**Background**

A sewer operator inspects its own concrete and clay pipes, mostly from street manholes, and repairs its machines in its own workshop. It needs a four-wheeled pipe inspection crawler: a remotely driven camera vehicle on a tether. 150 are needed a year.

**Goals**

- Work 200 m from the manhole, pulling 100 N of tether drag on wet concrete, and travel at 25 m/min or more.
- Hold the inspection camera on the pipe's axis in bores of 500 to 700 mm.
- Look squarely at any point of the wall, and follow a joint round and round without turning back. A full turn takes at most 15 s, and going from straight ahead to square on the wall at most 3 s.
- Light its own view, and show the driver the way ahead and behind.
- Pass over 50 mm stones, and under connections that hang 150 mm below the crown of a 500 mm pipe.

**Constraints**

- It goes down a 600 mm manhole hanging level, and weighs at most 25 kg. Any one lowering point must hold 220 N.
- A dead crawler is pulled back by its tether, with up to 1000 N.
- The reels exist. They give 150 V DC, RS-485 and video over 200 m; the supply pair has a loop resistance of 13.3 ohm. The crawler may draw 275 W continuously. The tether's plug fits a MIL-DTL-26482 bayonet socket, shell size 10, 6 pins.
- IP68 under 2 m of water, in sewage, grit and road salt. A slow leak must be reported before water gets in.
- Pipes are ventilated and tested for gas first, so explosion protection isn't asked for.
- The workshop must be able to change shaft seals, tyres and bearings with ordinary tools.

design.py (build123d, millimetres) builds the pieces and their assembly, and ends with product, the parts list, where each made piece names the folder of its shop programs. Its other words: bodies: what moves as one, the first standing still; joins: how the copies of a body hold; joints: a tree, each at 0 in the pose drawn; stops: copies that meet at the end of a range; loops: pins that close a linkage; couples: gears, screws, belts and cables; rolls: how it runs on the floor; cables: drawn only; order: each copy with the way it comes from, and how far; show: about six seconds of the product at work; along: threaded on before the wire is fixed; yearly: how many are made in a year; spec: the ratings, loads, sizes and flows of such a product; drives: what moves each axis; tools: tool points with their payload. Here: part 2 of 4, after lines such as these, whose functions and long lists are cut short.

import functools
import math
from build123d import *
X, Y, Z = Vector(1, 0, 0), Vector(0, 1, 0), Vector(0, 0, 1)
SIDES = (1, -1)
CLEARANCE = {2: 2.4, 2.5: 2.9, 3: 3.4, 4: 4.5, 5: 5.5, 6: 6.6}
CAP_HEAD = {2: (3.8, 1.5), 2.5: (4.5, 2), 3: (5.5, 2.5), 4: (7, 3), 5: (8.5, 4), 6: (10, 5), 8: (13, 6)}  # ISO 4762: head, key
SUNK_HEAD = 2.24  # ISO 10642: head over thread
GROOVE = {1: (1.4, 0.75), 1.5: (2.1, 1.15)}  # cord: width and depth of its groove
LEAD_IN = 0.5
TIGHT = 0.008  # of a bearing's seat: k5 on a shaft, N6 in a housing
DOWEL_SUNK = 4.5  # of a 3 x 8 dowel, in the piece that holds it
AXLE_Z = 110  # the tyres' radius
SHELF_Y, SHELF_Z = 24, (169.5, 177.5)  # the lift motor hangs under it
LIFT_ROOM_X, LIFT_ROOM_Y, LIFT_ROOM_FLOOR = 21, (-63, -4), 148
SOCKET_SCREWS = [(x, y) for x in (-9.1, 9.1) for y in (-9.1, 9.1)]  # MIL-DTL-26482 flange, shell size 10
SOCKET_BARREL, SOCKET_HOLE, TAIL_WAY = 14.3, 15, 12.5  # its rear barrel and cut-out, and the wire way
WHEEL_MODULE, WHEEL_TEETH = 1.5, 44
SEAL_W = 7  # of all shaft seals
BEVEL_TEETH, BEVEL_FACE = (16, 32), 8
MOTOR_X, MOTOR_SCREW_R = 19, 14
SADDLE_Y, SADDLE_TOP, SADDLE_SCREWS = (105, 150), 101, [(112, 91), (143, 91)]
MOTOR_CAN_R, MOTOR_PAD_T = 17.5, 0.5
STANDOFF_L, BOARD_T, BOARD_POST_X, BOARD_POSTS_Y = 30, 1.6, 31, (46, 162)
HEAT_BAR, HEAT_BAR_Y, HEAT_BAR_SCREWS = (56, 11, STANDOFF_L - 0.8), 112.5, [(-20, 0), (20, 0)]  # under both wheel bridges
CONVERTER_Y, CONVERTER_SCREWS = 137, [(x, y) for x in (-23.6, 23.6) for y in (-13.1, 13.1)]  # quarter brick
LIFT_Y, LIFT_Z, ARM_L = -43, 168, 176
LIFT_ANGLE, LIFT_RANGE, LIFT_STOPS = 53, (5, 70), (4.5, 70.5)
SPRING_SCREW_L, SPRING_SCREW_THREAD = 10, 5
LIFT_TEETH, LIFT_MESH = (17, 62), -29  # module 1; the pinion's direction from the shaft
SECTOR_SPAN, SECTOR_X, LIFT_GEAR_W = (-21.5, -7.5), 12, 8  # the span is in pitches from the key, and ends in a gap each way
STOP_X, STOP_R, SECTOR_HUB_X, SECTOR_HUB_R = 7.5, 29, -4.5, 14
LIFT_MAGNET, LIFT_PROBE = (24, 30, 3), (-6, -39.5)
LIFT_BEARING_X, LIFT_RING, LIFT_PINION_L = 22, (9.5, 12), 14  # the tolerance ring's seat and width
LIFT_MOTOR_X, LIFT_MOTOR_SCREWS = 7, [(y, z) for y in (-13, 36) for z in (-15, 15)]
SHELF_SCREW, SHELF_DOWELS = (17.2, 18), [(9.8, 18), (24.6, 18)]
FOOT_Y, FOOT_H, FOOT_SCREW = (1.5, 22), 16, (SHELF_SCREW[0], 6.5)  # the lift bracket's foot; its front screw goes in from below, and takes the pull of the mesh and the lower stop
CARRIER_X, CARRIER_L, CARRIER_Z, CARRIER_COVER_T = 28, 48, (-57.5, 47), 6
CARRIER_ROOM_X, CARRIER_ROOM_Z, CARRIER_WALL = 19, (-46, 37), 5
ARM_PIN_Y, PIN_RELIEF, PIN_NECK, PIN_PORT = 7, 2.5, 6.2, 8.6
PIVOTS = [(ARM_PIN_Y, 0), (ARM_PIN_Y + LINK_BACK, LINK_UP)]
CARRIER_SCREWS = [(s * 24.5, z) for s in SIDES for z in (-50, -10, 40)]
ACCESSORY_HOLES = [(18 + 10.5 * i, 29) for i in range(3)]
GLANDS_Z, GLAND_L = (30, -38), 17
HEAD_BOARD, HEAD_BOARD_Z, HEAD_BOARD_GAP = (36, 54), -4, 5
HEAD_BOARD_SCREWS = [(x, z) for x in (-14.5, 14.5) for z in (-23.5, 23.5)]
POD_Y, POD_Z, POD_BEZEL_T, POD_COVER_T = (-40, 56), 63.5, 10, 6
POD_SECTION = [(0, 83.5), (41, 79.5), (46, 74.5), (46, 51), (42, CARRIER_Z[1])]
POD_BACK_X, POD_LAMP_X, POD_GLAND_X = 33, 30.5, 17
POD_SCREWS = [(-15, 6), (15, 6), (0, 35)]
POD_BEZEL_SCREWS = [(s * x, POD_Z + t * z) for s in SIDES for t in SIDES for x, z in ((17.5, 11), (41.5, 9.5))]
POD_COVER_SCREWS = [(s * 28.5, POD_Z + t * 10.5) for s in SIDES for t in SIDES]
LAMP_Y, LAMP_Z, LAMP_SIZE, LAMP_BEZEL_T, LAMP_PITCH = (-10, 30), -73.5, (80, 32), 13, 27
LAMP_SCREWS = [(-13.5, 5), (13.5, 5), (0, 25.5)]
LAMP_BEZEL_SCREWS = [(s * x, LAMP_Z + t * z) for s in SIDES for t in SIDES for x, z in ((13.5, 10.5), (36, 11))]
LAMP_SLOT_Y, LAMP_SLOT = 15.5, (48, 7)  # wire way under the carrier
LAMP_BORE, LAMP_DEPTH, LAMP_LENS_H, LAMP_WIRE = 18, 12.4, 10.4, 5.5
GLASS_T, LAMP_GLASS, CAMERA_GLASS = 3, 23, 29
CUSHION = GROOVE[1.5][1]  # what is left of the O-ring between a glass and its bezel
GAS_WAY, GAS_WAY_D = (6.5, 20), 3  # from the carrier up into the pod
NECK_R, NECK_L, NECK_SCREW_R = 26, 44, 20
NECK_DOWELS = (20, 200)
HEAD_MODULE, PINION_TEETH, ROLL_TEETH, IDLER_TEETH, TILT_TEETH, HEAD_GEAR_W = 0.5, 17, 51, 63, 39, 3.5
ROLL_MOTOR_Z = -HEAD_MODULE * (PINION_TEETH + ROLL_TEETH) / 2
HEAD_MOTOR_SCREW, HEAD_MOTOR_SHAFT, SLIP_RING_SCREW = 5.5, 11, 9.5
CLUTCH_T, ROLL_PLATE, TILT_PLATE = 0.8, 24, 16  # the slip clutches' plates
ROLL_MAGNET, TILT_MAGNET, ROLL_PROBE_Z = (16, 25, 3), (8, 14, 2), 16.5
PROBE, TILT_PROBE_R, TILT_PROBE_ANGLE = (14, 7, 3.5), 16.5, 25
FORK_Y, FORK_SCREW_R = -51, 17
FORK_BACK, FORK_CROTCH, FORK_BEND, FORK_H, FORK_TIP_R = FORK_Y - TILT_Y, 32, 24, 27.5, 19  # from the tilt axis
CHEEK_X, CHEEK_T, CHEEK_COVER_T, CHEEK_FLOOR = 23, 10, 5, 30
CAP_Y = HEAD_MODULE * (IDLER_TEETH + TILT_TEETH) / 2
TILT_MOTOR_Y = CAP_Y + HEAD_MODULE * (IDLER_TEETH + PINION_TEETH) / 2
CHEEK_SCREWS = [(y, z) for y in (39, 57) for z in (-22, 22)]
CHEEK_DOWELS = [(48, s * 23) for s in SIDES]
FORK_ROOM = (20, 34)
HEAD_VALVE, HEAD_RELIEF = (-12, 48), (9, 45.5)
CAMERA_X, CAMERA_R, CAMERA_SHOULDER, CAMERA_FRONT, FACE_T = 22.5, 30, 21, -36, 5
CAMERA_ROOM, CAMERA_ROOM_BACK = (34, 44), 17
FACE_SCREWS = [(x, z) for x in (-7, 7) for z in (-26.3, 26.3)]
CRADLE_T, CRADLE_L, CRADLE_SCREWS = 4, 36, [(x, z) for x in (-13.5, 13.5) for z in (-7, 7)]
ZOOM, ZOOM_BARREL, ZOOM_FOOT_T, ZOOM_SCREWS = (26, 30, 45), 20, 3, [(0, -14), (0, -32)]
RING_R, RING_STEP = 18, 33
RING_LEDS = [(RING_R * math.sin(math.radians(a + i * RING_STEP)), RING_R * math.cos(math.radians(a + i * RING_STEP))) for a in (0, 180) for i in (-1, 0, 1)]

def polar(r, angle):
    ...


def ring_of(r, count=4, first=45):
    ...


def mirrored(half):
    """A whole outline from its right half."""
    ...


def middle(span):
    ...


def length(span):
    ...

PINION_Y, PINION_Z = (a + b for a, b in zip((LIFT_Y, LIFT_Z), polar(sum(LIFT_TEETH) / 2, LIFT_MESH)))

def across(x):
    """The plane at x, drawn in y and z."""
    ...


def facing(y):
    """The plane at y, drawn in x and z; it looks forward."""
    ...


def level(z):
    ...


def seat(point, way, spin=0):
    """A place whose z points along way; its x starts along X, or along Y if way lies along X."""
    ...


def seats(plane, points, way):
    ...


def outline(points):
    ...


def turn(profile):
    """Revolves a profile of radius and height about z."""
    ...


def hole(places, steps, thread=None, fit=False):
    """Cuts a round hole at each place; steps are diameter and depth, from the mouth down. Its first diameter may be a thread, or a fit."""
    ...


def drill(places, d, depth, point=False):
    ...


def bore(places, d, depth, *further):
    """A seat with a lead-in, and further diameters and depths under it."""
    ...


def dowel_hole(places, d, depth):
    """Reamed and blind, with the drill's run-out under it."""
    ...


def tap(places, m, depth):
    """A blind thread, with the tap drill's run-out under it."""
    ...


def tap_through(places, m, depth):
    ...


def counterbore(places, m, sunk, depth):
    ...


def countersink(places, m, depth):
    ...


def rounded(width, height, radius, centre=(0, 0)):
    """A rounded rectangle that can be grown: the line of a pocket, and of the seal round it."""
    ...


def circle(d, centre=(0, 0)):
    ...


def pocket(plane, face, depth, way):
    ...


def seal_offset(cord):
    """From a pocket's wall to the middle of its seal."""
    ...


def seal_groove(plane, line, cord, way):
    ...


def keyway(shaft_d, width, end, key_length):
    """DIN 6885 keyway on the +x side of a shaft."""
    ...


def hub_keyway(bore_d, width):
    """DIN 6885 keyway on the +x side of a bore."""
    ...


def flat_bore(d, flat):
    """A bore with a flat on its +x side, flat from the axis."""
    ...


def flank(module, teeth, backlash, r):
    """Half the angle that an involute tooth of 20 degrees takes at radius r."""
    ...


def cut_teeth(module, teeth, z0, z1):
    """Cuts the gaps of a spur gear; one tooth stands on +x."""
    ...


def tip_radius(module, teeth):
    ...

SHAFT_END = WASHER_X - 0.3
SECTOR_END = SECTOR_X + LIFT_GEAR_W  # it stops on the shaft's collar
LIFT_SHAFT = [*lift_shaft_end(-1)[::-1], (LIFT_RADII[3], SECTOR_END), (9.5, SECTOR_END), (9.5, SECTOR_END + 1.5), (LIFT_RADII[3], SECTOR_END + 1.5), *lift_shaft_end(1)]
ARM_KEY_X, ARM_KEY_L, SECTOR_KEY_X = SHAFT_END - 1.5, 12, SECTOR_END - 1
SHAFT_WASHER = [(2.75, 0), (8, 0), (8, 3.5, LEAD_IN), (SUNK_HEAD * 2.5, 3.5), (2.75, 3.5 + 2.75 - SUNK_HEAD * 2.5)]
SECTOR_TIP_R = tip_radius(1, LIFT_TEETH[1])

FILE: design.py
LIFT_MAGNET_X = SECTOR_HUB_X - LIFT_MAGNET[2]
SECTOR = [(8.5, LIFT_MAGNET_X, LEAD_IN), (LIFT_MAGNET[0] / 2 - 0.03, LIFT_MAGNET_X, 0.3), (LIFT_MAGNET[0] / 2 - 0.03, SECTOR_HUB_X), (SECTOR_HUB_R, SECTOR_HUB_X, 0.3), (SECTOR_HUB_R, STOP_X),
          (STOP_R, STOP_X), (STOP_R, SECTOR_X), (SECTOR_TIP_R, SECTOR_X, 0.3), (SECTOR_TIP_R, SECTOR_END, 0.3), (8.5, SECTOR_END, 0.3)]
SECTOR_SCREW_X, BRACKET_FRONT = 1.5, PINION_Y - 18
KEY_ANGLE = 90 - LIFT_ANGLE  # where the shaft's keys point, from +y toward +z


def pinion_profile(module, teeth, pilot, width):
    """A plain gear blank with a pilot hole."""
    tip = tip_radius(module, teeth)
    return [(pilot / 2, 0), (tip, 0, 0.2), (tip, width, 0.2), (pilot / 2, width)]


LIFT_PINION = [*pinion_profile(1, LIFT_TEETH[0], 8, LIFT_GEAR_W)[:3], (7, LIFT_GEAR_W), (7, LIFT_PINION_L, 0.3), (4, LIFT_PINION_L)]


def make_lift_shaft():
    with BuildPart() as shaft:
        turn(LIFT_SHAFT)
        tap([seat((0, 0, s * SHAFT_END), Z * s) for s in SIDES], 5, 9.5)
        keyway(17, 5, SECTOR_KEY_X, 16)
        keyway(12, 4, ARM_KEY_X, ARM_KEY_L)
        keyway(12, 4, ARM_KEY_L - ARM_KEY_X, ARM_KEY_L)
    return shaft.part


def make_shaft_washer():
    with BuildPart() as washer:
        turn(SHAFT_WASHER)
    return washer.part


def stop_pad(lift, wall, side):
    """Both ends of the lug's face that meets the wall at y flat on when the arms reach this angle."""
    away = wall - LIFT_Y
    return [Vector(away, -lever).rotate(Axis.Z, lift - LIFT_ANGLE - KEY_ANGLE) for lever in (10, STOP_R + 1)[::side]]


def make_lift_sector():  # its lug stops the lift on the motor's bracket below and on the room's front wall above
    first, last = (pitches * 360 / LIFT_TEETH[1] for pitches in SECTOR_SPAN)
    with BuildPart() as sector:
        turn(SECTOR)
        cut_teeth(1, LIFT_TEETH[1], SECTOR_X, SECTOR_END)
        with BuildSketch(level(SECTOR_X)):
            Circle(SECTOR_TIP_R + 5)
            Circle(SECTOR_HUB_R, mode=Mode.SUBTRACT)
            add(outline([polar(13, first - 80), polar(SECTOR_TIP_R - 2.5, first), polar(60, first), polar(60, last), polar(SECTOR_TIP_R - 2.5, last), polar(13, last + 80)]), mode=Mode.SUBTRACT)
        extrude(amount=LIFT_GEAR_W, mode=Mode.SUBTRACT)
        upper, lower = stop_pad(LIFT_STOPS[1], LIFT_ROOM_Y[0], 1), stop_pad(LIFT_STOPS[0], BRACKET_FRONT, -1)
        tip = Axis(upper[0], upper[1] - upper[0]).intersect(Axis(lower[1], lower[0] - lower[1]))
        roots = [pad.normalized().rotate(Axis.Z, by) * 13 for pad, by in ((upper[0], -60), (lower[1], 60))]
        with BuildSketch(level(STOP_X)):
            Circle(STOP_R + 5)
            Circle(SECTOR_HUB_R, mode=Mode.SUBTRACT)
            add(outline([tuple(p)[:2] for p in (roots[0], upper[0], tip, lower[1], roots[1], Vector())]), mode=Mode.SUBTRACT)
        extrude(amount=SECTOR_X - STOP_X, mode=Mode.SUBTRACT)
        hub_keyway(17, 5)
        tap_through([seat((0, SECTOR_HUB_R, SECTOR_SCREW_X), Y)], 4, 7)
    return sector.part


def make_lift_pinion():  # a tolerance ring drives it, and slips before the worm is harmed
    with BuildPart() as pinion:
        turn(LIFT_PINION)
        cut_teeth(1, LIFT_TEETH[0], 0, LIFT_GEAR_W)
        drill([seat((0, 0, LIFT_PINION_L), Z)], LIFT_RING[0], LIFT_RING[1] + 0.5)
    return pinion.part


def make_lift_bracket():
    with BuildPart() as bracket:
        with BuildSketch(across(LIFT_MOTOR_X)):
            add(outline([(BRACKET_FRONT, PINION_Z - 20), (PINION_Y + 42, PINION_Z - 20), (PINION_Y + 42, SHELF_Z[0]), (BRACKET_FRONT, SHELF_Z[0])]))
        extrude(amount=4)
        with BuildSketch(across(LIFT_MOTOR_X)):
            with Locations((middle(FOOT_Y), SHELF_Z[0] - FOOT_H / 2)):
                Rectangle(length(FOOT_Y), FOOT_H)
        extrude(amount=20)
        face = across(LIFT_MOTOR_X + 4)
        drill(seats(face, [(PINION_Y, PINION_Z)], X), 13.5, 4)
        countersink(seats(face, [(PINION_Y + y, PINION_Z + z) for y, z in LIFT_MOTOR_SCREWS], X), 4, 4)
        tap(seats(level(SHELF_Z[0]), [SHELF_SCREW], Z), 5, 9.5)
        drill(seats(level(SHELF_Z[0]), [FOOT_SCREW], Z), CLEARANCE[5], FOOT_H)
        dowel_hole(seats(level(SHELF_Z[0]), SHELF_DOWELS, Z), 3.02, 12.5)  # the dowels set the mesh; driven right down, they free the bracket
    return bracket.part


# ---------------------------------------------------------------- carrier, pod and lamp
CARRIER_LINE = rounded(2 * CARRIER_ROOM_X, length(CARRIER_ROOM_Z), 4.5, (0, middle(CARRIER_ROOM_Z)))
NECK_LINE = circle(44.8)
LAMP_SLOT_LINE = rounded(*LAMP_SLOT, LAMP_SLOT[1] / 2, (0, LAMP_SLOT_Y))
POD_LINE = rounded(54, 19, 9.5, (0, POD_Z))
GAS_WAY_LINE = circle(GAS_WAY_D)
POD_LAMPS = [(s * POD_LAMP_X, POD_Z) for s in SIDES]
LOW_LAMPS = [(i * LAMP_PITCH, LAMP_Z) for i in (1, 0, -1)]
POD_CAMERA_BORE, POD_CAMERA_DEPTH, POD_WIRES_X = 22, 46, (23.7, 6.5, -23.7)


def wire_side(x):
    """A lamp's leads leave toward the middle."""
    return -1 if x > 0 else 1


def carrier_section():
    with BuildSketch(mode=Mode.PRIVATE) as section:
        with Locations((0, middle(CARRIER_Z))):
            Rectangle(2 * CARRIER_X, length(CARRIER_Z))
    return section.face()


def make_carrier():
    with BuildPart() as carrier:
        extrude(facing(0) * carrier_section(), amount=CARRIER_L, dir=Y)
        chamfer(carrier.edges().filter_by(Axis.Z).group_by(Axis.Y)[0], 1)
        front, back = facing(0), facing(CARRIER_L)
        pocket(back, CARRIER_LINE(), CARRIER_L - CARRIER_WALL, -Y)
        seal_groove(back, CARRIER_LINE, 1, -Y)
        tap(seats(back, CARRIER_SCREWS, Y), 3, 7)
        seal_groove(front, NECK_LINE, 1, Y)
        drill(seats(front, ring_of(NECK_SCREW_R), -Y), CLEARANCE[3], CARRIER_WALL)
        dowel_hole(seats(front, [polar(NECK_SCREW_R, a) for a in NECK_DOWELS], -Y), 3.02, 2.7)
        drill(seats(front, [(0, 0)], -Y), 13, CARRIER_WALL)  # slip ring and the roll shaft's end
        tap_through(seats(front, [(0, ROLL_PROBE_Z)], -Y), 5, CARRIER_WALL)
        tap_through(seats(front, [(s * SLIP_RING_SCREW, 0) for s in SIDES], -Y), 2, CARRIER_WALL)
        bore(seats(front, [(0, ROLL_MOTOR_Z)], -Y), 6, CARRIER_WALL)  # the motor's boss and a bush for its shaft
        countersink(seats(front, [(s * HEAD_MOTOR_SCREW, ROLL_MOTOR_Z) for s in SIDES], -Y), 2, CARRIER_WALL)
        for s in SIDES:
            side = across(s * CARRIER_X)
            bore(seats(side, PIVOTS, X * s), PIN_PORT, PIN_RELIEF)  # for the pivots' O-rings
            tap(seats(side, PIVOTS, X * s), 8, CARRIER_X - CARRIER_ROOM_X + 3)
            tap(seats(side, ACCESSORY_HOLES, X * s), 3, 5)
        tap(seats(level(CARRIER_Z[1]), POD_SCREWS, Z), 3, 7)
        drill(seats(level(CARRIER_Z[1]), [GAS_WAY], Z), GAS_WAY_D, CARRIER_Z[1] - CARRIER_ROOM_Z[1])
        tap(seats(level(CARRIER_Z[0]), LAMP_SCREWS, -Z), 3, 7.5)
        drill(seats(level(CARRIER_Z[0]), [(0, LAMP_SLOT_Y)], -Z), 7, CARRIER_ROOM_Z[0] - CARRIER_Z[0])
    return carrier.part


def make_carrier_cover():
    with BuildPart() as cover:
        extrude(facing(CARRIER_L) * carrier_section(), amount=CARRIER_COVER_T, dir=Y)
        chamfer(cover.faces().sort_by(Axis.Y)[-1].edges(), 0.6)
        outer = facing(CARRIER_L + CARRIER_COVER_T)
        drill(seats(outer, CARRIER_SCREWS, Y), CLEARANCE[3], CARRIER_COVER_T)
        tap_through(seats(outer, [(0, z) for z in GLANDS_Z], Y), 10, CARRIER_COVER_T)
        tap(seats(facing(CARRIER_L), [(x, HEAD_BOARD_Z + z) for x, z in HEAD_BOARD_SCREWS], -Y), 2, 4.1)
    return cover.part


HEAD_BOARD_WINDOW = ((0, ROLL_MOTOR_Z - HEAD_BOARD_Z), 18)  # the roll motor's tail passes through
HEAD_PLUGS = {"lift cable": (-13.7, -12), "low lamps": (13.7, -15), "roll motor": (8.5, 0.5), "slip ring": (-7, 0.5), "pod": (0, 23.5), "roll probe": (13.7, -7)}  # sockets


def make_head_board():
    with BuildPart() as board:
        with BuildSketch():
            RectangleRounded(*HEAD_BOARD, 2)
            with Locations(*HEAD_BOARD_SCREWS):
                Circle(1.1, mode=Mode.SUBTRACT)
            with Locations(HEAD_BOARD_WINDOW[0]):
                Circle(HEAD_BOARD_WINDOW[1] / 2, mode=Mode.SUBTRACT)
        extrude(amount=BOARD_T)
    return board.part


def lamp_seats(face, lamps, wire_depth):
    """Bores for lamp board and lens, each with a seal under its glass and a way for its leads."""
    for x, z in lamps:
        pocket(face, circle(LAMP_BORE, (x, z))(), LAMP_DEPTH, Y)
        seal_groove(face, circle(LAMP_BORE, (x, z)), 1, Y)
        drill(seats(face, [(x + wire_side(x) * LAMP_WIRE, z)], -Y), 6, wire_depth, point=True)


def window(front, thickness, centres, glass):
    """Openings of a bezel; the glass lies in a recess behind each, and an O-ring holds it down on its seal."""
    hole(seats(front, centres, -Y), [(glass - 2, 0), (glass - 4, 1), (glass - 4, thickness)])
    drill(seats(front.offset(-thickness), centres, Y), glass + 0.2, GLASS_T + CUSHION)


def make_pod():
    front, back = POD_Y
    with BuildPart() as pod:
        with BuildSketch(facing(back)):
            add(outline(mirrored(POD_SECTION)))
        extrude(amount=back - front)
        for s in SIDES:
            with BuildSketch(level(CARRIER_Z[1])):
                add(outline([(s * 46, back - 17), (s * 46, back), (s * POD_BACK_X, back)]))
            extrude(amount=40, mode=Mode.SUBTRACT)
            for z, deep in ((64, 2), (70, 2), (77, 4.5)):  # cooling flutes
                pocket(across(s * 46), rounded(58, 3.2, 1.6, (5, z))(), deep, -X * s)
        lamp_seats(facing(front), POD_LAMPS, 43)
        pocket(facing(front), circle(POD_CAMERA_BORE, (0, POD_Z))(), POD_CAMERA_DEPTH, Y)
        seal_groove(facing(front), circle(POD_CAMERA_BORE, (0, POD_Z)), 1, Y)
        tap(seats(facing(front), POD_BEZEL_SCREWS, -Y), 2, 5)
        pocket(facing(back), POD_LINE(), 15, -Y)
        drill(seats(facing(back), [(x, POD_Z) for x in POD_WIRES_X], Y), 6, 56, point=True)
        seal_groove(facing(back), POD_LINE, 1, -Y)
        tap(seats(facing(back), POD_COVER_SCREWS, Y), 3, 7)
        counterbore(seats(level(POD_SECTION[0][1]), POD_SCREWS, Z), 3, 7.5, POD_SECTION[0][1] - CARRIER_Z[1])
        drill(seats(level(CARRIER_Z[1]), [GAS_WAY], -Z), GAS_WAY_D, POD_Z - CARRIER_Z[1], point=True)
        seal_groove(Plane((*GAS_WAY, CARRIER_Z[1])), GAS_WAY_LINE, 1, Z)
    return pod.part


def make_pod_bezel():
    front = POD_Y[0] - POD_BEZEL_T
    with BuildPart() as bezel:
        with BuildSketch(facing(POD_Y[0])) as section:
            add(outline(mirrored([*POD_SECTION, (17, CARRIER_Z[1]), (9, CARRIER_Z[1] - 4)])))
            fillet([v for v in section.vertices() if abs(v.X) > 5], 4.5)
        extrude(amount=POD_BEZEL_T)
        chamfer(bezel.faces().sort_by(Axis.Y)[0].edges(), 1)
        window(facing(front), POD_BEZEL_T, POD_LAMPS, LAMP_GLASS)
        window(facing(front), POD_BEZEL_T, [(0, POD_Z)], CAMERA_GLASS)
        counterbore(seats(facing(front), POD_BEZEL_SCREWS, -Y), 2, 2.2, POD_BEZEL_T)
    return bezel.part


def make_pod_cover():
    with BuildPart() as cover:
        with BuildSketch(facing(POD_Y[1])):
            add(outline(mirrored([POD_SECTION[0], (POD_BACK_X, 80.3), (POD_BACK_X, CARRIER_Z[1] + 0.2)])))
        extrude(amount=-POD_COVER_T)
        chamfer(cover.faces().sort_by(Axis.Y)[-1].edges(), 1)
        outer = facing(POD_Y[1] + POD_COVER_T)
        drill(seats(outer, POD_COVER_SCREWS, Y), CLEARANCE[3], POD_COVER_T)
        tap_through(seats(outer, [(POD_GLAND_X, POD_Z), (0, POD_Z)], Y), 10, POD_COVER_T)  # cable gland and rear lamp
        drill(seats(outer, [(-POD_GLAND_X, POD_Z)], Y), 12.2, POD_COVER_T)  # the rear camera is set upright, then its nut is drawn tight
    return cover.part


def lamp_section():
    x, z = LAMP_SIZE[0] / 2, LAMP_SIZE[1] / 2
    return outline([(s * x, LAMP_Z + t * z, 3.5) for s, t in ((1, 1), (-1, 1), (-1, -1), (1, -1))])


def make_lamp_housing():
    front, back = LAMP_Y
    with BuildPart() as housing:
        extrude(facing(front) * lamp_section(), amount=back - front, dir=Y)
        for s in SIDES:
            with BuildSketch(level(CARRIER_Z[0])):
                add(outline([(s * LAMP_SIZE[0] / 2, back - 25), (s * LAMP_SIZE[0] / 2, back), (s * CARRIER_X, back)]))
            extrude(amount=-LAMP_SIZE[1], mode=Mode.SUBTRACT)
        lamp_seats(facing(front), LOW_LAMPS, LAMP_SLOT_Y - front)
        tap(seats(facing(front), LAMP_BEZEL_SCREWS, -Y), 2, 6)
        pocket(level(CARRIER_Z[0]), LAMP_SLOT_LINE(), 20, -Z)
        seal_groove(level(CARRIER_Z[0]), LAMP_SLOT_LINE, 1, -Z)
        counterbore(seats(level(CARRIER_Z[0] - LAMP_SIZE[1]), LAMP_SCREWS, -Z), 3, 3.5, LAMP_SIZE[1])
    return housing.part


def make_lamp_bezel():
    front = LAMP_Y[0] - LAMP_BEZEL_T
    with BuildPart() as bezel:
        extrude(facing(front) * lamp_section(), amount=LAMP_BEZEL_T, dir=Y)
        chamfer(bezel.faces().sort_by(Axis.Y)[0].edges(), 0.6)
        window(facing(front), LAMP_BEZEL_T, LOW_LAMPS, LAMP_GLASS)
        counterbore(seats(facing(front), LAMP_BEZEL_SCREWS, -Y), 2, 2.2, LAMP_BEZEL_T)
    return bezel.part


LAMP_BOARD_D = LAMP_BORE - 0.4


def make_lamp_board():
    with BuildPart() as board:
        Cylinder(LAMP_BOARD_D / 2, BOARD_T, align=(Align.CENTER, Align.CENTER, Align.MIN))
    return board.part


# ---------------------------------------------------------------- roll: z runs forward from the carrier's face
ROLL_GEAR_Z, ROLL_BEARINGS = HEAD_MOTOR_SHAFT - CARRIER_WALL - HEAD_GEAR_W, (12, 28)
ROLL_SEAL_Z = NECK_L - SEAL_W - 0.5
ROLL_SEAT_R = 16 - TIGHT / 2
NECK_RIB_R, NECK_RIB = 14.5, (ROLL_BEARINGS[0] + 7, ROLL_BEARINGS[1])  # between the outer rings
NECK = [(ROLL_SEAT_R, 0, LEAD_IN), (NECK_R, 0, 0.3), (NECK_R, 13.5), (NECK_R - 0.8, 13.5), (NECK_R - 0.8, 15), (NECK_R, 15), (NECK_R, 36), (NECK_R - 1.5, 36), (NECK_R - 1.5, 39), (NECK_R, 39), (NECK_R, NECK_L, 1),
        (ROLL_SEAT_R, NECK_L, LEAD_IN), (ROLL_SEAT_R, NECK_RIB[1]), (NECK_RIB_R, NECK_RIB[1]), (NECK_RIB_R, NECK_RIB[0]), (ROLL_SEAT_R, NECK_RIB[0])]
SLEEVE_R, SLEEVE_NOSE = (10.1, 11.5, NECK_RIB_R - 0.3), 1  # bore, noses on the inner rings, and the rim that centres it in the rib until the shaft is in
ROLL_SLEEVE = [(SLEEVE_R[0], NECK_RIB[0], 0.3), (SLEEVE_R[1], NECK_RIB[0]), (SLEEVE_R[1], NECK_RIB[0] + SLEEVE_NOSE), (SLEEVE_R[2], NECK_RIB[0] + SLEEVE_NOSE, LEAD_IN),
               (SLEEVE_R[2], NECK_RIB[1] - SLEEVE_NOSE, LEAD_IN), (SLEEVE_R[1], NECK_RIB[1] - SLEEVE_NOSE), (SLEEVE_R[1], NECK_RIB[1]), (SLEEVE_R[0], NECK_RIB[1], 0.3)]
# The roll gear turns freely on the shaft, between two keyed plates that a disc spring presses on it: it slips at 1.1 N m
ROLL_HUB = (ROLL_GEAR_Z - 0.3, ROLL_GEAR_Z + HEAD_GEAR_W + 0.3)
ROLL_PLATES_Z, ROLL_SPRING = (ROLL_HUB[0] - CLUTCH_T, ROLL_HUB[1]), (12.2, 25, 0.7, 1.1)  # bore, outside, thickness, height as fitted
ROLL_COLLAR_Z = ROLL_HUB[1] + CLUTCH_T + ROLL_SPRING[3]
ROLL_RADII, ROLL_END, ROLL_FLAT = (5.985, 10 + TIGHT / 2, 11), ROLL_PLATES_Z[0] - 2.2, 5.2  # under clutch, bearings and seal
ROLL_SHAFT = [(4, ROLL_END), (ROLL_RADII[0], ROLL_END, 0.3), (ROLL_RADII[0], ROLL_PLATES_Z[0] - 1.1), (5.75, ROLL_PLATES_Z[0] - 1.1), (5.75, ROLL_PLATES_Z[0]), (ROLL_RADII[0], ROLL_PLATES_Z[0]),
              (ROLL_RADII[0], ROLL_BEARINGS[0] + 0.3), (ROLL_RADII[1], ROLL_BEARINGS[0] + 0.3, LEAD_IN), (ROLL_RADII[1], ROLL_BEARINGS[1] + 7), (ROLL_RADII[2], ROLL_BEARINGS[1] + 7, 0.3), (ROLL_RADII[2], NECK_L + 1),
              (22, NECK_L + 1, LEAD_IN), (22, -FORK_Y, 0.3), (6.98, -FORK_Y), (6.98, 2 - FORK_Y, LEAD_IN), (4, 2 - FORK_Y, LEAD_IN)]
ROLL_TIP_R = tip_radius(HEAD_MODULE, ROLL_TEETH)
ROLL_GEAR = [(6, ROLL_HUB[0]), (11.5, ROLL_HUB[0]), (11.5, ROLL_GEAR_Z), (ROLL_TIP_R, ROLL_GEAR_Z, 0.2), (ROLL_TIP_R, ROLL_GEAR_Z + HEAD_GEAR_W, 0.2), (11.5, ROLL_GEAR_Z + HEAD_GEAR_W), (11.5, ROLL_HUB[1]), (6, ROLL_HUB[1])]
ROLL_COLLAR = [(5, ROLL_COLLAR_Z), (ROLL_MAGNET[0] / 2 - 0.03, ROLL_COLLAR_Z, 0.3), (ROLL_MAGNET[0] / 2 - 0.03, ROLL_COLLAR_Z + ROLL_MAGNET[2]), (11.5, ROLL_COLLAR_Z + ROLL_MAGNET[2]), (11.5, ROLL_BEARINGS[0], 0.2), (5, ROLL_BEARINGS[0])]
ROLL_COLLAR_BORE = (12.02, ROLL_FLAT + 0.02)
HEAD_PINION, HEAD_PINION_BORE = pinion_profile(HEAD_MODULE, PINION_TEETH, 0, HEAD_GEAR_W), (3.04, 1.02)


def make_neck():
    with BuildPart() as neck:
        turn(NECK)
        with BuildSketch():  # room for the pinion
            with Locations((0, ROLL_MOTOR_Z)):
                Circle(5.4)
        extrude(amount=7, mode=Mode.SUBTRACT)
        pocket(level(0), circle(7, (0, ROLL_PROBE_Z))(), ROLL_BEARINGS[0] - 1, Z)  # and for the angle probe
        drill([seat((s * NECK_R, 0, 31), X * s) for s in SIDES], 3, 3, point=True)  # for a pin spanner
        tap(seats(level(0), ring_of(NECK_SCREW_R), -Z), 3, 8)
        dowel_hole(seats(level(0), [polar(NECK_SCREW_R, a) for a in NECK_DOWELS], -Z), 3, 6)
    return neck.part


def make_roll_sleeve():  # it joins the inner rings, so that neither the press that fits the shaft nor the clutch's spring bears on the balls
    with BuildPart() as sleeve:
        turn(ROLL_SLEEVE)
    return sleeve.part


def make_roll_shaft():
    with BuildPart() as shaft:
        turn(ROLL_SHAFT)
        with Locations((ROLL_FLAT + 5, 0, 0)):
            Box(10, 20, 2 * (ROLL_BEARINGS[0] + 0.3), mode=Mode.SUBTRACT)
        countersink(seats(level(NECK_L + 1), ring_of(FORK_SCREW_R), -Z), 3, -FORK_Y - NECK_L - 1)
    return shaft.part


def make_roll_gear():
    with BuildPart() as gear:
        turn(ROLL_GEAR)
        cut_teeth(HEAD_MODULE, ROLL_TEETH, ROLL_GEAR_Z, ROLL_GEAR_Z + HEAD_GEAR_W)
    return gear.part


def make_roll_collar():  # it backs the disc spring against the rear bearing, and carries the magnet
    with BuildPart() as collar:
        turn(ROLL_COLLAR)
        flat_bore(*ROLL_COLLAR_BORE)
    return collar.part


def clutch_plate(outside, shaft, flat):
    with BuildPart() as plate:
        Cylinder(outside / 2, CLUTCH_T, align=(Align.CENTER, Align.CENTER, Align.MIN))
        flat_bore(shaft + 0.1, flat + 0.05)
    return plate.part


def make_roll_plate():
    return clutch_plate(ROLL_PLATE, 12, ROLL_FLAT)


def make_head_pinion():
    with BuildPart() as pinion:
        turn(HEAD_PINION)
        cut_teeth(HEAD_MODULE, PINION_TEETH, 0, HEAD_GEAR_W)
        flat_bore(*HEAD_PINION_BORE)
    return pinion.part


# ---------------------------------------------------------------- fork and camera, from the tilt axis
FORK_LINE = rounded(*FORK_ROOM, 4.5, (TILT_MOTOR_Y, 0))
FORK_PILOT_LINE = circle(18)
CHEEK_FACE = CHEEK_X + CHEEK_T
FORK_X = CHEEK_FACE + CHEEK_COVER_T
TILT_GEAR_X = CHEEK_X + HEAD_MOTOR_SHAFT - HEAD_GEAR_W
CAP_X = TILT_GEAR_X + HEAD_GEAR_W + 0.5
CAP = [(1.7, CAP_X), (13.95, CAP_X, LEAD_IN), (13.95, CAP_X + 1.2), (13.25, CAP_X + 1.2), (13.25, CAP_X + 2.7), (13.95, CAP_X + 2.7), (13.95, FORK_X), (18.5, FORK_X), (18.5, FORK_X + 1.5, 0.4),
       (SUNK_HEAD * 1.5, FORK_X + 1.5), (1.7, FORK_X + 3.2 - SUNK_HEAD * 1.5)]
POST_R, POST_SINK, POST_GROOVE, POST_END = 3.015, 4.3, (CHEEK_X + 1.5, CHEEK_X + 2.9), CAP_X - 0.1  # its sunk head takes the pull of the cap's screw
CAP_RING, CAP_RING_ROOM = (3.1, 1.6), (6.8, 1.25)  # the O-ring round the cap's screw, BS 4518 0031-16; its room across, and above the post
CAP_POST = [(0, CHEEK_X), (POST_SINK - 0.2, CHEEK_X), (POST_SINK - 0.2, CHEEK_X + 0.2), (POST_R, CHEEK_X + POST_SINK - POST_R), (POST_R, POST_GROOVE[0]), (2.25, POST_GROOVE[0]), (2.25, POST_GROOVE[1]),
            (POST_R, POST_GROOVE[1]), (POST_R, CHEEK_FLOOR - 0.2), (2.98, CHEEK_FLOOR), (2.98, POST_END, 0.3), (0, POST_END)]
TILT_IDLER = [(3, -0.4, 0.3), (4.5, -0.4), (4.5, 0), *pinion_profile(HEAD_MODULE, IDLER_TEETH, 6, HEAD_GEAR_W)[1:3], (3, HEAD_GEAR_W, 0.3)]
# The tilt gear's web lies between two keyed plates; a nut sets their disc spring, so that it slips at 0.8 N m
TILT_WEB, TILT_RECESS = (0.5, 2.3), TILT_PLATE + 0.5
TILT_GEAR = pinion_profile(HEAD_MODULE, TILT_TEETH, 8, HEAD_GEAR_W)
TILT_PLATES_X, TILT_SPRING = (TILT_GEAR_X + TILT_WEB[0] - CLUTCH_T, TILT_GEAR_X + TILT_WEB[1]), (8.2, 16, 0.6, 0.7)
TILT_SPRING_X = TILT_PLATES_X[1] + CLUTCH_T
TILT_NUT_X, TILT_NUT_T, TILT_PITCH, TRUNNION_FLAT = TILT_SPRING_X + TILT_SPRING[3], 2, 0.75, 3.3
TRUNNION_END, TILT_THREAD_X = TILT_NUT_X + TILT_NUT_T + 0.3, TILT_NUT_X - 0.1  # the thread runs out under the disc spring, so that the flat drives all of the outer plate
TILT_CLIP_X, TILT_MAGNET_X, TILT_BEARING_X, TRUNNION_R = CHEEK_FLOOR + 0.3, CHEEK_FLOOR + 2.5, CHEEK_FLOOR - 4, 5 + TIGHT / 2
# Each trunnion is pressed into the camera's wall; its O-ring's track is the shoulder for both the wall and the bearing
TRUNNION = [(4.53, CAMERA_ROOM[0] / 2, 0.4), (4.53, CAMERA_X), (5.5, CAMERA_X), (5.5, TILT_BEARING_X, 0.2), (TRUNNION_R, TILT_BEARING_X)]
DRIVE_TRUNNION = [(0, CAMERA_ROOM[0] / 2), *TRUNNION, (TRUNNION_R, TILT_PLATES_X[0], 0.2), (3.985, TILT_PLATES_X[0]), (3.985, TRUNNION_END, 0.3), (0, TRUNNION_END)]
WIRE_TRUNNION = [(2.5, CAMERA_ROOM[0] / 2, LEAD_IN), *TRUNNION, (TRUNNION_R, TILT_CLIP_X), (4.8, TILT_CLIP_X), (4.8, TILT_CLIP_X + 1.1), (TRUNNION_R, TILT_CLIP_X + 1.1), (TRUNNION_R, TILT_MAGNET_X, 0.2),
                 (3.97, TILT_MAGNET_X), (3.97, TILT_MAGNET_X + TILT_MAGNET[2], 0.2), (2.5, TILT_MAGNET_X + TILT_MAGNET[2], LEAD_IN)]
TILT_PROBE = polar(TILT_PROBE_R, TILT_PROBE_ANGLE)


def make_fork_base():
    with BuildPart() as base:
        with Locations((0, middle((FORK_CROTCH, FORK_BACK)), 0)):
            Box(2 * CHEEK_X, FORK_BACK - FORK_CROTCH, 2 * FORK_H)
        pocket(across(-CHEEK_X), FORK_LINE(), 2 * CHEEK_X, X)
        for s in SIDES:
            seal_groove(across(s * CHEEK_X), FORK_LINE, 1, -X * s)
            tap(seats(across(s * CHEEK_X), CHEEK_SCREWS, X * s), 2.5, 5)
            dowel_hole(seats(across(s * CHEEK_X), CHEEK_DOWELS, X * s), 3, DOWEL_SUNK)
        back = facing(FORK_BACK)
        bore(seats(back, [(0, 0)], Y), 14, FORK_BACK - TILT_MOTOR_Y)
        seal_groove(back, FORK_PILOT_LINE, 1, -Y)
        tap(seats(back, ring_of(FORK_SCREW_R), Y), 3, 4.8)
        tap_through(seats(level(FORK_H), [HEAD_VALVE], Z), 6, FORK_H - 14)
        tap_through(seats(level(FORK_H), [HEAD_RELIEF], Z), 8, FORK_H - 14)
    return base.part


def cheek_outline():
    slope = math.degrees(math.atan2(FORK_H, FORK_BEND) + math.acos(FORK_TIP_R / math.hypot(FORK_BEND, FORK_H)))
    with BuildSketch(mode=Mode.PRIVATE) as side:
        with BuildLine():
            Polyline(polar(FORK_TIP_R, slope), (FORK_BEND, FORK_H), (FORK_BACK, FORK_H), (FORK_BACK, -FORK_H), (FORK_BEND, -FORK_H), polar(FORK_TIP_R, -slope))
            ThreePointArc(polar(FORK_TIP_R, -slope), (-FORK_TIP_R, 0), polar(FORK_TIP_R, slope))
        make_face()
    return side.face()


def cheek_line(grow=0):
    """Round the three gears in a cheek."""
    circles = [(0, 11.5 + grow), (CAP_Y, 17 + grow), (TILT_MOTOR_Y, 8.5 + grow)]
    front, back = (math.degrees(math.acos((r - q) / (b - a))) for (a, r), (b, q) in zip(circles, circles[1:]))
    on = lambda i, angle: Vector(circles[i][0], 0) + Vector(*polar(circles[i][1], angle))
    with BuildSketch(mode=Mode.PRIVATE) as room:
        with BuildLine():
            ThreePointArc(on(0, front), on(0, 180), on(0, -front))
            ThreePointArc(on(2, back), on(2, 0), on(2, -back))
            for s in SIDES:
                Line(on(0, s * front), on(1, s * front))
                ThreePointArc(on(1, s * front), on(1, s * 90), on(1, s * back))
                Line(on(1, s * back), on(2, s * back))
        make_face()
    return room.face()

def make_cheek():
    """The near cheek; turned about y it is the far one, where the wires take the gears' place."""
    with BuildPart() as cheek:
        extrude(across(CHEEK_X) * cheek_outline(), amount=CHEEK_T, dir=X)
        face, floor, wall = across(CHEEK_FACE), across(CHEEK_FLOOR), CHEEK_FLOOR - CHEEK_X
        pocket(face, cheek_line(), CHEEK_FACE - CHEEK_FLOOR, -X)
        seal_groove(face, cheek_line, 1, -X)
        bore(seats(floor, [(0, 0)], X), 15 - TIGHT, 4, (13.4, 6), (11.3, wall))  # 6700 bearing, O-ring, lip
        bore(seats(floor, [(CAP_Y, 0)], X), 6, wall)
        hole([seat((CHEEK_X, CAP_Y, 0), -X)], [(2 * POST_SINK, 0), (6, POST_SINK - 3)])
        bore(seats(floor, [(TILT_MOTOR_Y, 0)], X), 6, wall)  # the motor's boss and a bush for its shaft
        tap(seats(floor, [TILT_PROBE], X), 2, 5.2)
        dowel_hole(seats(across(CHEEK_X), CHEEK_DOWELS, -X), 3.02, 4)
        countersink(seats(floor, [(TILT_MOTOR_Y, s * HEAD_MOTOR_SCREW) for s in SIDES], X), 2, wall)
        drill(seats(face, CHEEK_SCREWS, X), CLEARANCE[2.5], CHEEK_T)
    return cheek.part


def make_cheek_cover():
    with BuildPart() as cover:
        extrude(across(CHEEK_FACE) * cheek_outline(), amount=CHEEK_COVER_T, dir=X)
        chamfer(cover.faces().sort_by(Axis.X)[-1].edges(), 2.5)
        pocket(across(CHEEK_FACE), cheek_line(), CAP_X - CHEEK_FACE, X)
        pocket(across(CHEEK_FACE), circle(20)(), TRUNNION_END + 0.3 - CHEEK_FACE, X)  # over the clutch's nut
        with BuildSketch(across(FORK_X)):  # the line round its tip
            SlotArc(CenterArc((0, 0), 13, 70, 220, mode=Mode.PRIVATE), 1.2)
        extrude(amount=-0.3, mode=Mode.SUBTRACT)
        bore(seats(across(FORK_X), [(CAP_Y, 0)], X), 28, CHEEK_COVER_T)
        counterbore(seats(across(FORK_X), CHEEK_SCREWS, X), 2.5, 3, CHEEK_COVER_T)
    return cover.part


def make_cheek_cap():
    with BuildPart() as cap:
        turn(CAP)
        drill([seat((0, 0, CAP_X), -Z)], CAP_RING_ROOM[0], POST_END + CAP_RING_ROOM[1] - CAP_X)  # an O-ring round the screw bears on the post
        drill(seats(level(FORK_X + 1.5), ring_of(10, 2, -25), Z), 2.5, 2, point=True)  # for a pin spanner
    return cap.part


def make_cap_post():
    with BuildPart() as post:
        turn(CAP_POST)
        tap([seat((0, 0, POST_END), Z)], 3, 5.8)
    return post.part


def make_tilt_idler():
    with BuildPart() as gear:
        turn(TILT_IDLER)
        cut_teeth(HEAD_MODULE, IDLER_TEETH, 0, HEAD_GEAR_W)
    return gear.part


def make_tilt_gear():
    with BuildPart() as gear:
        turn(TILT_GEAR)
        cut_teeth(HEAD_MODULE, TILT_TEETH, 0, HEAD_GEAR_W)
        drill([seat((0, 0, 0), -Z)], TILT_RECESS, TILT_WEB[0])
        drill([seat((0, 0, HEAD_GEAR_W), Z)], TILT_RECESS, HEAD_GEAR_W - TILT_WEB[1])
    return gear.part


def make_tilt_plate():
    return clutch_plate(TILT_PLATE, 8, TRUNNION_FLAT)


def make_drive_trunnion():
    with BuildPart() as trunnion:
        turn(DRIVE_TRUNNION)
        with Locations((TRUNNION_FLAT + 5, 0, TILT_PLATES_X[0] + 5)):
            Box(10, 20, 10, mode=Mode.SUBTRACT)
    return trunnion.part


def make_wire_trunnion():
    with BuildPart() as trunnion:
        turn(WIRE_TRUNNION)
    return trunnion.part


CAMERA_LINE = rounded(*CAMERA_ROOM, 12)


def camera_section():
    with BuildSketch(mode=Mode.PRIVATE) as section:
        with BuildLine():
            for s in SIDES:
                Line((s * CAMERA_X, -CAMERA_SHOULDER), (s * CAMERA_X, CAMERA_SHOULDER))
                ThreePointArc((-CAMERA_X, s * CAMERA_SHOULDER), (0, s * CAMERA_R), (CAMERA_X, s * CAMERA_SHOULDER))
        make_face()
    return section.face()


def make_camera_housing():
    with BuildPart() as housing:
        extrude(facing(CAMERA_FRONT) * camera_section(), amount=CAMERA_R - CAMERA_FRONT, dir=Y)
        with BuildSketch(across(0)):  # the back is a drum, which clears the fork at any tilt
            Circle(CAMERA_R + 0.5)
            Rectangle(-CAMERA_FRONT, 3 * CAMERA_R, align=(Align.MAX, Align.CENTER))
        extrude(amount=CAMERA_X, both=True, mode=Mode.INTERSECT)
        pocket(level(CAMERA_R - 2.5), rounded(9, 32, 4.49, (0, -14))(), 3, Z)  # sighting groove
        front = facing(CAMERA_FRONT)
        pocket(front, CAMERA_LINE(), CAMERA_ROOM_BACK - CAMERA_FRONT, Y)
        seal_groove(front, CAMERA_LINE, 1, Y)
        tap(seats(front, FACE_SCREWS, -Y), 2, 6)
        bore([seat((CAMERA_X, 0, 0), X)], 9, 2 * CAMERA_X)  # both trunnions' seats in line
        hole([seat((-CAMERA_X, 0, 0), -X)], [(9 + 2 * LEAD_IN, 0), (9, LEAD_IN)])
    return housing.part


LENS_GLASS, LED_GLASS, LED_LIP = 25, 7.5, 1


def make_face_plate():
    """All its glasses go in from behind, so that the gas presses them on their lips."""
    front, back = facing(CAMERA_FRONT - FACE_T), facing(CAMERA_FRONT)
    with BuildPart() as plate:
        extrude(front * camera_section(), amount=FACE_T, dir=Y)
        chamfer(plate.faces().sort_by(Axis.Y)[0].edges(), 0.5)
        with BuildSketch(front):  # each three LEDs lie in a shallow arc
            for start in (90, 270):
                SlotArc(CenterArc((0, 0), RING_R, start - RING_STEP, 2 * RING_STEP, mode=Mode.PRIVATE), 7)
        extrude(amount=-0.3, mode=Mode.SUBTRACT)
        hole(seats(back, [(0, 0)], Y), [(LENS_GLASS + 0.2, 0), (LENS_GLASS + 0.2, GLASS_T + CUSHION), (LENS_GLASS - 3.5, GLASS_T + CUSHION), (LENS_GLASS - 3.5, FACE_T)])
        hole(seats(back, RING_LEDS, Y), [(LED_GLASS + 0.2, 0), (LED_GLASS + 0.2, FACE_T - LED_LIP), (6, FACE_T - LED_LIP), (6, FACE_T)])
        tap(seats(back, CRADLE_SCREWS, Y), 2, 3)
        countersink(seats(front, FACE_SCREWS, -Y), 2, FACE_T)
    return plate.part


def make_camera_cradle():
    """From the face plate's back; z looks out. Its flange backs ring board and lens window, and its foot holds the zoom block upright."""
    top = ZOOM[1] / 2 + ZOOM_FOOT_T
    with BuildPart() as cradle:
        with BuildSketch(level(-BOARD_T)):
            add(outline(mirrored([(13, -13), (16.5, -9.5), (16.5, 10), (10, top)])))
        extrude(amount=-CRADLE_T)
        with BuildSketch(level(-BOARD_T)):
            with Locations((0, top - ZOOM_FOOT_T / 2)):
                Rectangle(20, ZOOM_FOOT_T)
        extrude(amount=-CRADLE_L)
        bore([seat((0, 0, -BOARD_T), Z)], ZOOM_BARREL, CRADLE_T)
        countersink(seats(level(-BOARD_T - CRADLE_T), CRADLE_SCREWS, -Z), 2, CRADLE_T)
        countersink(seats(facing(top), ZOOM_SCREWS, Y), 2, ZOOM_FOOT_T)
    return cradle.part


RING_BOARD, RING_BOARD_R, RING_BOARD_HOLE, RING_PLUG = (33, 43), 11.5, 20.5, (0, -18)


def make_ring_board():
    with BuildPart() as board:
        with BuildSketch():
            RectangleRounded(*RING_BOARD, RING_BOARD_R)
            Circle(RING_BOARD_HOLE / 2, mode=Mode.SUBTRACT)
            with Locations(*CRADLE_SCREWS):
                Circle(1.1, mode=Mode.SUBTRACT)
        extrude(amount=BOARD_T)
    return board.part


# ---------------------------------------------------------------- bought parts
def turned(profile):
    with BuildPart() as part:
        turn(profile)
    return part.part


def tube(inner, outer, z0, z1):
    return turned([(inner / 2, z0), (outer / 2, z0), (outer / 2, z1), (inner / 2, z1)])


def hexagon(flats, z0, z1, mode=Mode.ADD):
    with BuildSketch(level(z0)) as section:
        RegularPolygon(flats / 2, 6, major_radius=False)
    extrude(section.sketch, amount=z1 - z0, mode=mode)


@functools.cache
def make_screw(standard, m, long):
    head, key = CAP_HEAD[m]
    shank = [(0, -long), (m / 2, -long, 0.1 * m)]
    with BuildPart() as screw:
        if standard == "ISO4762":
            turn([*shank, (m / 2, 0), (head / 2, 0), (head / 2, m, 0.1 * m), (0, m)])
            hexagon(key, 0.45 * m, m, Mode.SUBTRACT)
        elif standard == "ISO10642":
            turn([*shank, (m / 2, -0.62 * m), (SUNK_HEAD * m / 2, 0), (0, 0)])
            hexagon(0.63 * m, -0.44 * m, 0, Mode.SUBTRACT)
        elif standard == "ISO7380":
            turn([*shank, (m / 2, 0), (0.95 * m, 0), (0.95 * m, 0.08 * m), (0.86 * m, 0.22 * m), (0.66 * m, 0.42 * m), (0.39 * m, 0.55 * m), (0, 0.55 * m)])
            hexagon(0.62 * m, 0.22 * m, m, Mode.SUBTRACT)
        else:
            turn([*shank, (m / 2, 0), (0, 0)])
            hexagon(m / 2, -0.5 * m, 0, Mode.SUBTRACT)
    return screw.part


def make_dowel(d, long):
    return turned([(0, 0), (d / 2 + 0.006, 0, 0.1 * d), (d / 2 + 0.006, long, 0.1 * d), (0, long)])  # m6


def make_spring_pin(d, long):
    """ISO 8752, as it sits in its hole."""
    with BuildPart() as pin:
        turn([(0.3 * d, 0), (d / 2, 0, 0.1 * d), (d / 2, long, 0.1 * d), (0.3 * d, long)])
        Box(0.12 * d, d, 2 * long, align=(Align.CENTER, Align.MAX, Align.CENTER), mode=Mode.SUBTRACT)
    return pin.part


def make_spring_screw():
    """A shoulder screw; its shoulder seats on z = 0."""
    top = SPRING_SCREW_L + 3
    with BuildPart() as screw:
        turn([(0, -SPRING_SCREW_THREAD), (1.5, -SPRING_SCREW_THREAD, 0.3), (1.5, -1.5), (1.1, -1.5), (1.1, 0), (2, 0, 0.1), (2, SPRING_SCREW_L), (3.5, SPRING_SCREW_L), (3.5, top, 0.3), (0, top)])
        hexagon(2, top - 1.5, top, Mode.SUBTRACT)
    return screw.part


def make_bearing_ring(size, outer):
    d, outside, width = size
    between = d + 0.32 * (outside - d)
    return turned([(between / 2 + 0.2, 0), (outside / 2, 0, 0.3), (outside / 2, width, 0.3), (between / 2 + 0.2, width)]) if outer else turned(
        [(d / 2, 0, 0.3), (between / 2, 0), (between / 2, width), (d / 2, width, 0.3)])


def make_lip_seal(d, outside):
    """Type DC: two sprung lips back to back, with grease between them; one holds the gas in, the other the water out."""
    r, wall = d / 2, (outside - d) / 2
    half = [(1, 0.06), (0.94, 0), (0.76, 0), (0.76, 0.4), (0.36, 0.4), (0.42, 0.06), (0.2, 0.06), (0, 0.18), (0.2, 0.4)]
    return turned([(r + a * wall, b * SEAL_W) for a, b in half + [(a, 1 - b) for a, b in reversed(half)]])


def make_disc_spring(d, outside, thickness, high):
    """DIN 2093; its rim lies on z = 0, and its inner edge presses on what stands so high."""
    return turned([(outside / 2, 0), (outside / 2, thickness), (d / 2, high + 0.1), (d / 2, high + 0.1 - thickness)])


def make_tolerance_ring():
    """A slit band of spring steel, whose waves press into the pinion's bore."""
    seat_d, width = LIFT_RING
    with BuildPart() as ring:
        with BuildSketch():
            Circle(LIFT_MOTOR_SHAFT / 2 + 0.3)
            with PolarLocations(seat_d / 2 - 0.5, 12, 15):
                Circle(0.6)
            Circle(LIFT_MOTOR_SHAFT / 2 - 0.006, mode=Mode.SUBTRACT)
            Rectangle(seat_d, 0.4, align=(Align.MIN, Align.CENTER), mode=Mode.SUBTRACT)
        extrude(amount=width)
    return ring.part


def make_nut(m, flats, thickness):
    with BuildPart() as nut:
        hexagon(flats, 0, thickness)
        drill([seat((0, 0, thickness), Z)], m, thickness)
    return nut.part


def make_magnet(d, outside, width):
    return tube(d, outside, 0, width)


def make_probe():
    """It reads at its -x end, and its lead leaves at the other."""
    with BuildPart() as probe:
        with BuildSketch():
            RectangleRounded(*PROBE[:2], 1)
        extrude(amount=PROBE[2])
        countersink([seat((0, 0, PROBE[2]), Z)], 2, PROBE[2])
    return probe.part


INLINE_PLUG = (10, 7, 3)


def make_inline_plug():
    with BuildPart() as plug:
        Box(*INLINE_PLUG, align=(Align.CENTER, Align.CENTER, Align.MIN))
        with Locations((0, 0, INLINE_PLUG[2])):
            Box(4, 2, 0.8)  # latch and key
    return plug.part


RESISTOR_T, RESISTOR_TAIL = 5, 16


def make_brake_resistor():
    """TO-247, from its screw; its leads leave toward +x."""
    with BuildPart() as resistor:
        with BuildSketch():
            with Locations((RESISTOR_TAIL - 10.5, 0)):
                Rectangle(21, 16)
        extrude(amount=RESISTOR_T)
        drill([seat((0, 0, RESISTOR_T), Z)], 3.6, RESISTOR_T)
    return resistor.part


def make_motor_pad():
    with BuildPart() as pad:
        with BuildSketch(facing(SADDLE_Y[1])):
            Circle(MOTOR_CAN_R + MOTOR_PAD_T)
            Circle(MOTOR_CAN_R - 0.1, mode=Mode.SUBTRACT)
            with Locations((0, SADDLE_TOP - AXLE_Z)):
                Rectangle(50, 50, align=(Align.CENTER, Align.MIN), mode=Mode.SUBTRACT)
        extrude(amount=length(SADDLE_Y))
    return pad.part


def make_bridge_pad():
    with BuildPart() as pad:
        Box(*HEAT_BAR[:2], 1, align=(Align.CENTER, Align.CENTER, Align.MIN))
    return pad.part


def make_o_ring(d, cord):
    with BuildPart() as ring:
        Torus((d + cord) / 2, cord / 2)
    return ring.part


def make_cord(line, cord):
    """A spliced cord seal, lying on the floor of its groove, under z = 0."""
    path = level(cord / 2 - GROOVE[cord][1]) * line(seal_offset(cord)).outer_wire()
    with BuildPart() as seal:
        with BuildSketch(Plane(path @ 0, z_dir=path % 0)):
            Circle(cord / 2)
        sweep(path=path)
    return seal.part


def make_circlip(groove, lug=3.8, back=2.3):
    """DIN 471, 1 thick."""
    inner, eye = groove / 2, 0.22 * lug
    with BuildPart() as ring:
        with BuildSketch():
            with Locations((0, 0.2 * back)):
                Circle(inner + 0.8 * back)
            with Locations((0, -0.6 * inner)):
                Rectangle(0.62 * groove, inner + lug, align=(Align.CENTER, Align.MAX))
            Circle(inner + lug, mode=Mode.INTERSECT)
            Circle(inner, mode=Mode.SUBTRACT)
            Rectangle(0.14 * groove, 2 * groove, align=(Align.CENTER, Align.MAX), mode=Mode.SUBTRACT)
            with Locations(*[(s * 0.19 * groove, -inner - 0.4 * lug) for s in SIDES]):
                Circle(eye, mode=Mode.SUBTRACT)
        extrude(amount=1)
    return ring.part


def make_key(width, long):
    """DIN 6885 A."""
    with BuildPart() as key:
        with BuildSketch():
            SlotOverall(long, width)
        extrude(amount=width)
        chamfer(key.faces().sort_by(Axis.Z)[0].edges() + key.faces().sort_by(Axis.Z)[-1].edges(), 0.3)
    return key.part


def make_bush(long):
    return turned([(4, 1 - long), (5, 1 - long, 0.4), (5, 0), (7.5, 0), (7.5, 1), (4, 1)])


def make_standoff(flats, m, long, stud):
    with BuildPart() as post:
        hexagon(flats, 0, long)
        Cylinder(m / 2, stud, align=(Align.CENTER, Align.CENTER, Align.MAX))
        drill([seat((0, 0, long), Z)], m, min(7, long - 1))
    return post.part


def make_bevel_gear(teeth, mate, bore_d, hub_r, shoulder, back):
    """Straight teeth of module 1.5; the pitch cone's apex is the origin. The hub reaches from shoulder to back."""
    cone = math.atan2(teeth, mate)
    r, far = WHEEL_MODULE * teeth / 2, WHEEL_MODULE * math.hypot(teeth, mate) / 2
    small, virtual = 1 - BEVEL_FACE / far, teeth / math.cos(cone)
    heel = lambda h, k=1: (k * (r + h * math.cos(cone)), k * (far * math.cos(cone) - h * math.sin(cone)))
    pitch = WHEEL_MODULE * virtual / 2
    gap = []
    for h in (-1.9, -1, -0.5, 0, 0.5, 1, 1.7):
        out, side = polar(pitch + h, 180 / virtual - flank(WHEEL_MODULE, virtual, 0.16, pitch + h))
        gap.append((heel(out - pitch)[0], side, heel(out - pitch)[1]))
    gap += [(x, -y, z) for x, y, z in reversed(gap)]
    cutter = Solid.make_loft([Wire.make_polygon([Vector(p) * k for p in gap]) for k in (small - 0.03, 1.03)], ruled=True)
    with BuildPart() as gear:
        toe, rim = heel(-2.6, small), heel(-2.8)
        pilot = bore_d / 2 if teeth > mate else 0
        turn([(pilot, round(toe[1])), (toe[0], round(toe[1])), heel(1.5, small), heel(1.5), rim, (rim[0], shoulder), (hub_r, shoulder), (hub_r, back, 0.3), (pilot, back)])
        with PolarLocations(0, teeth, 0 if teeth < mate else 180 / teeth):
            add(cutter, mode=Mode.SUBTRACT)
        if teeth > mate:
            hub_keyway(bore_d, 5)
        else:
            flat_bore(bore_d, 3)
    return gear.part


WHEEL_MOTOR_L = 110


def make_wheel_motor():
    with BuildPart() as motor:
        turn([(4.1, 2), (9.98, 2), (9.98, 0), (18, 0, 0.4), (18, -46), (MOTOR_CAN_R, -46), (MOTOR_CAN_R, -100, 1), (15, -100), (15, -WHEEL_MOTOR_L, 1), (0, -WHEEL_MOTOR_L), (0, -8), (4.1, -8)])
        drill(seats(level(0), ring_of(MOTOR_SCREW_R), Z), 3, 7)
        with Locations((6, 0, -WHEEL_MOTOR_L - 1.5)):
            Box(6, 14, 3)  # keyed plug
    return motor.part


def make_flatted_shaft(d, flat, z0, z1, cut):
    with BuildPart() as shaft:
        turn([(0, z0), (d / 2, z0), (d / 2, z1, 0.05 * d), (0, z1)])
        with Locations((flat + d / 2, 0, z1)):
            Box(d, d, 2 * cut, mode=Mode.SUBTRACT)
    return shaft.part


LIFT_MOTOR_SHAFT = 7.97


def make_lift_motor():
    """Its shaft is the z axis, and its motor points to +x. The shaft runs right through, so that the press that fits the pinion bears on its far end and not on the gears."""
    with BuildPart() as motor:
        with BuildSketch():
            with Locations((11, 0)):
                RectangleRounded(58, 40, 3)
        extrude(amount=-33)
        with Locations(seat((40, 0, -16.5), X)):
            Cylinder(15.75, 62, align=(Align.CENTER, Align.CENTER, Align.MIN))
        with Locations((103.5, 0, -16.5)):
            Box(3, 6, 14)  # keyed plug
        Cylinder(6.5, 2)
        drill([seat((0, 0, 1), Z)], 8.1, 34)
        drill(seats(level(0), LIFT_MOTOR_SCREWS, Z), 4, 6)
    return motor.part


HEAD_MOTOR_L = 39


def make_head_motor():
    with BuildPart() as motor:
        turn([(1.55, 1.5), (2.98, 1.5), (2.98, 0), (8, 0, 0.2), (8, -19), (7.7, -19), (7.7, -HEAD_MOTOR_L, LEAD_IN), (0, -HEAD_MOTOR_L), (0, -4), (1.55, -4)])
        drill(seats(level(0), [(s * HEAD_MOTOR_SCREW, 0) for s in SIDES], Z), 2, 4)
    return motor.part


def make_slip_ring():
    with BuildPart() as stator:
        turn([(2.1, 0), (6.2, 0), (6.2, -19, LEAD_IN), (0, -19), (0, -6), (2.1, -6)])
        with BuildSketch():
            SlotOverall(24, 6)
            Circle(2.1, mode=Mode.SUBTRACT)
        extrude(amount=-1.5)
        drill(seats(level(0), [(s * SLIP_RING_SCREW, 0) for s in SIDES], Z), 2.2, 1.5)
    return stator.part


def make_slip_rotor():
    return turned([(0, -5.9), (2.05, -5.9), (2.05, 0.5), (3.95, 0.5), (3.95, 12, 0.4), (0, 12)])


def make_converter():
    with BuildPart() as brick:
        with BuildSketch():
            RectangleRounded(58, 37, 2)
        extrude(amount=12.7)
        drill(seats(level(12.7), CONVERTER_SCREWS, Z), 3.3, 12.7)
        with Locations((0, 14, 15)):
            Box(22, 7, 5)  # keyed plug
    return brick.part


def make_fitting(m, thread, flats, nut, stem, high, way):
    """A screw-in fitting: thread below z = 0, a hexagon, a round stem, and a way into it."""
    with BuildPart() as fitting:
        hexagon(flats, 0, nut)
        turn([(0, -thread), (m / 2, -thread, 0.4), (m / 2, nut), (stem / 2, nut + 0.1), (stem / 2, high, 0.12 * stem), (0, high)])
        drill([seat((0, 0, high), Z)], *way)
    return fitting.part


def make_tether_socket():
    with BuildPart() as socket:
        with BuildSketch():
            RectangleRounded(23.8, 23.8, 2.8)
        extrude(amount=1.8)
        turn([(0, -10), (SOCKET_BARREL / 2, -10, 0.4), (SOCKET_BARREL / 2, 1), (7.5, 1), (7.5, 14, 0.4), (6.2, 14), (6.2, 7), (0, 7)])
        drill(seats(level(1.8), SOCKET_SCREWS, Z), 3.2, 1.8)
        with Locations((0, 0, 11)):
            with PolarLocations(7.5, 3):
                Cylinder(1, 2.2, rotation=(0, 90, 0))  # bayonet pins
    return socket.part


def make_socket_insert():
    with BuildPart() as insert:
        Cylinder(6.2, 3, align=(Align.CENTER, Align.CENTER, Align.MIN))
        with PolarLocations(3.4, 6):
            Cylinder(0.5, 6, align=(Align.CENTER, Align.CENTER, Align.MIN))
    return insert.part


PLUG_L, PLUG_THREAD = 42, 10


def make_lift_plug():
    grip = [p for z in range(14, 26, 4) for p in ((5.8, z), (5.2, z + 0.5), (5.2, z + 1.5), (5.8, z + 2))]
    return turned([(3.2, -PLUG_THREAD), (5, -PLUG_THREAD, 0.4), (5, 0), (6.8, 0), (6.8, 2.5), (5.8, 2.5), *grip, (5.8, 31), (4.8, 32), (4.8, 35), (5.5, 35), (5.5, PLUG_L, 1), (3.2, PLUG_L)])


def make_eye_bolt(m, long, collar, ring):
    """collar: its radius and height; ring: its radius, that of its section, and its height."""
    with BuildPart() as eye:
        turn([(0, -long), (m / 2, -long, 0.1 * m), (m / 2, 0), (collar[0], 0), (*collar, collar[1] / 4), (0, collar[1])])
        with Locations((0, 0, ring[2])):
            Torus(*ring[:2], rotation=(90, 0, 0))
    return eye.part
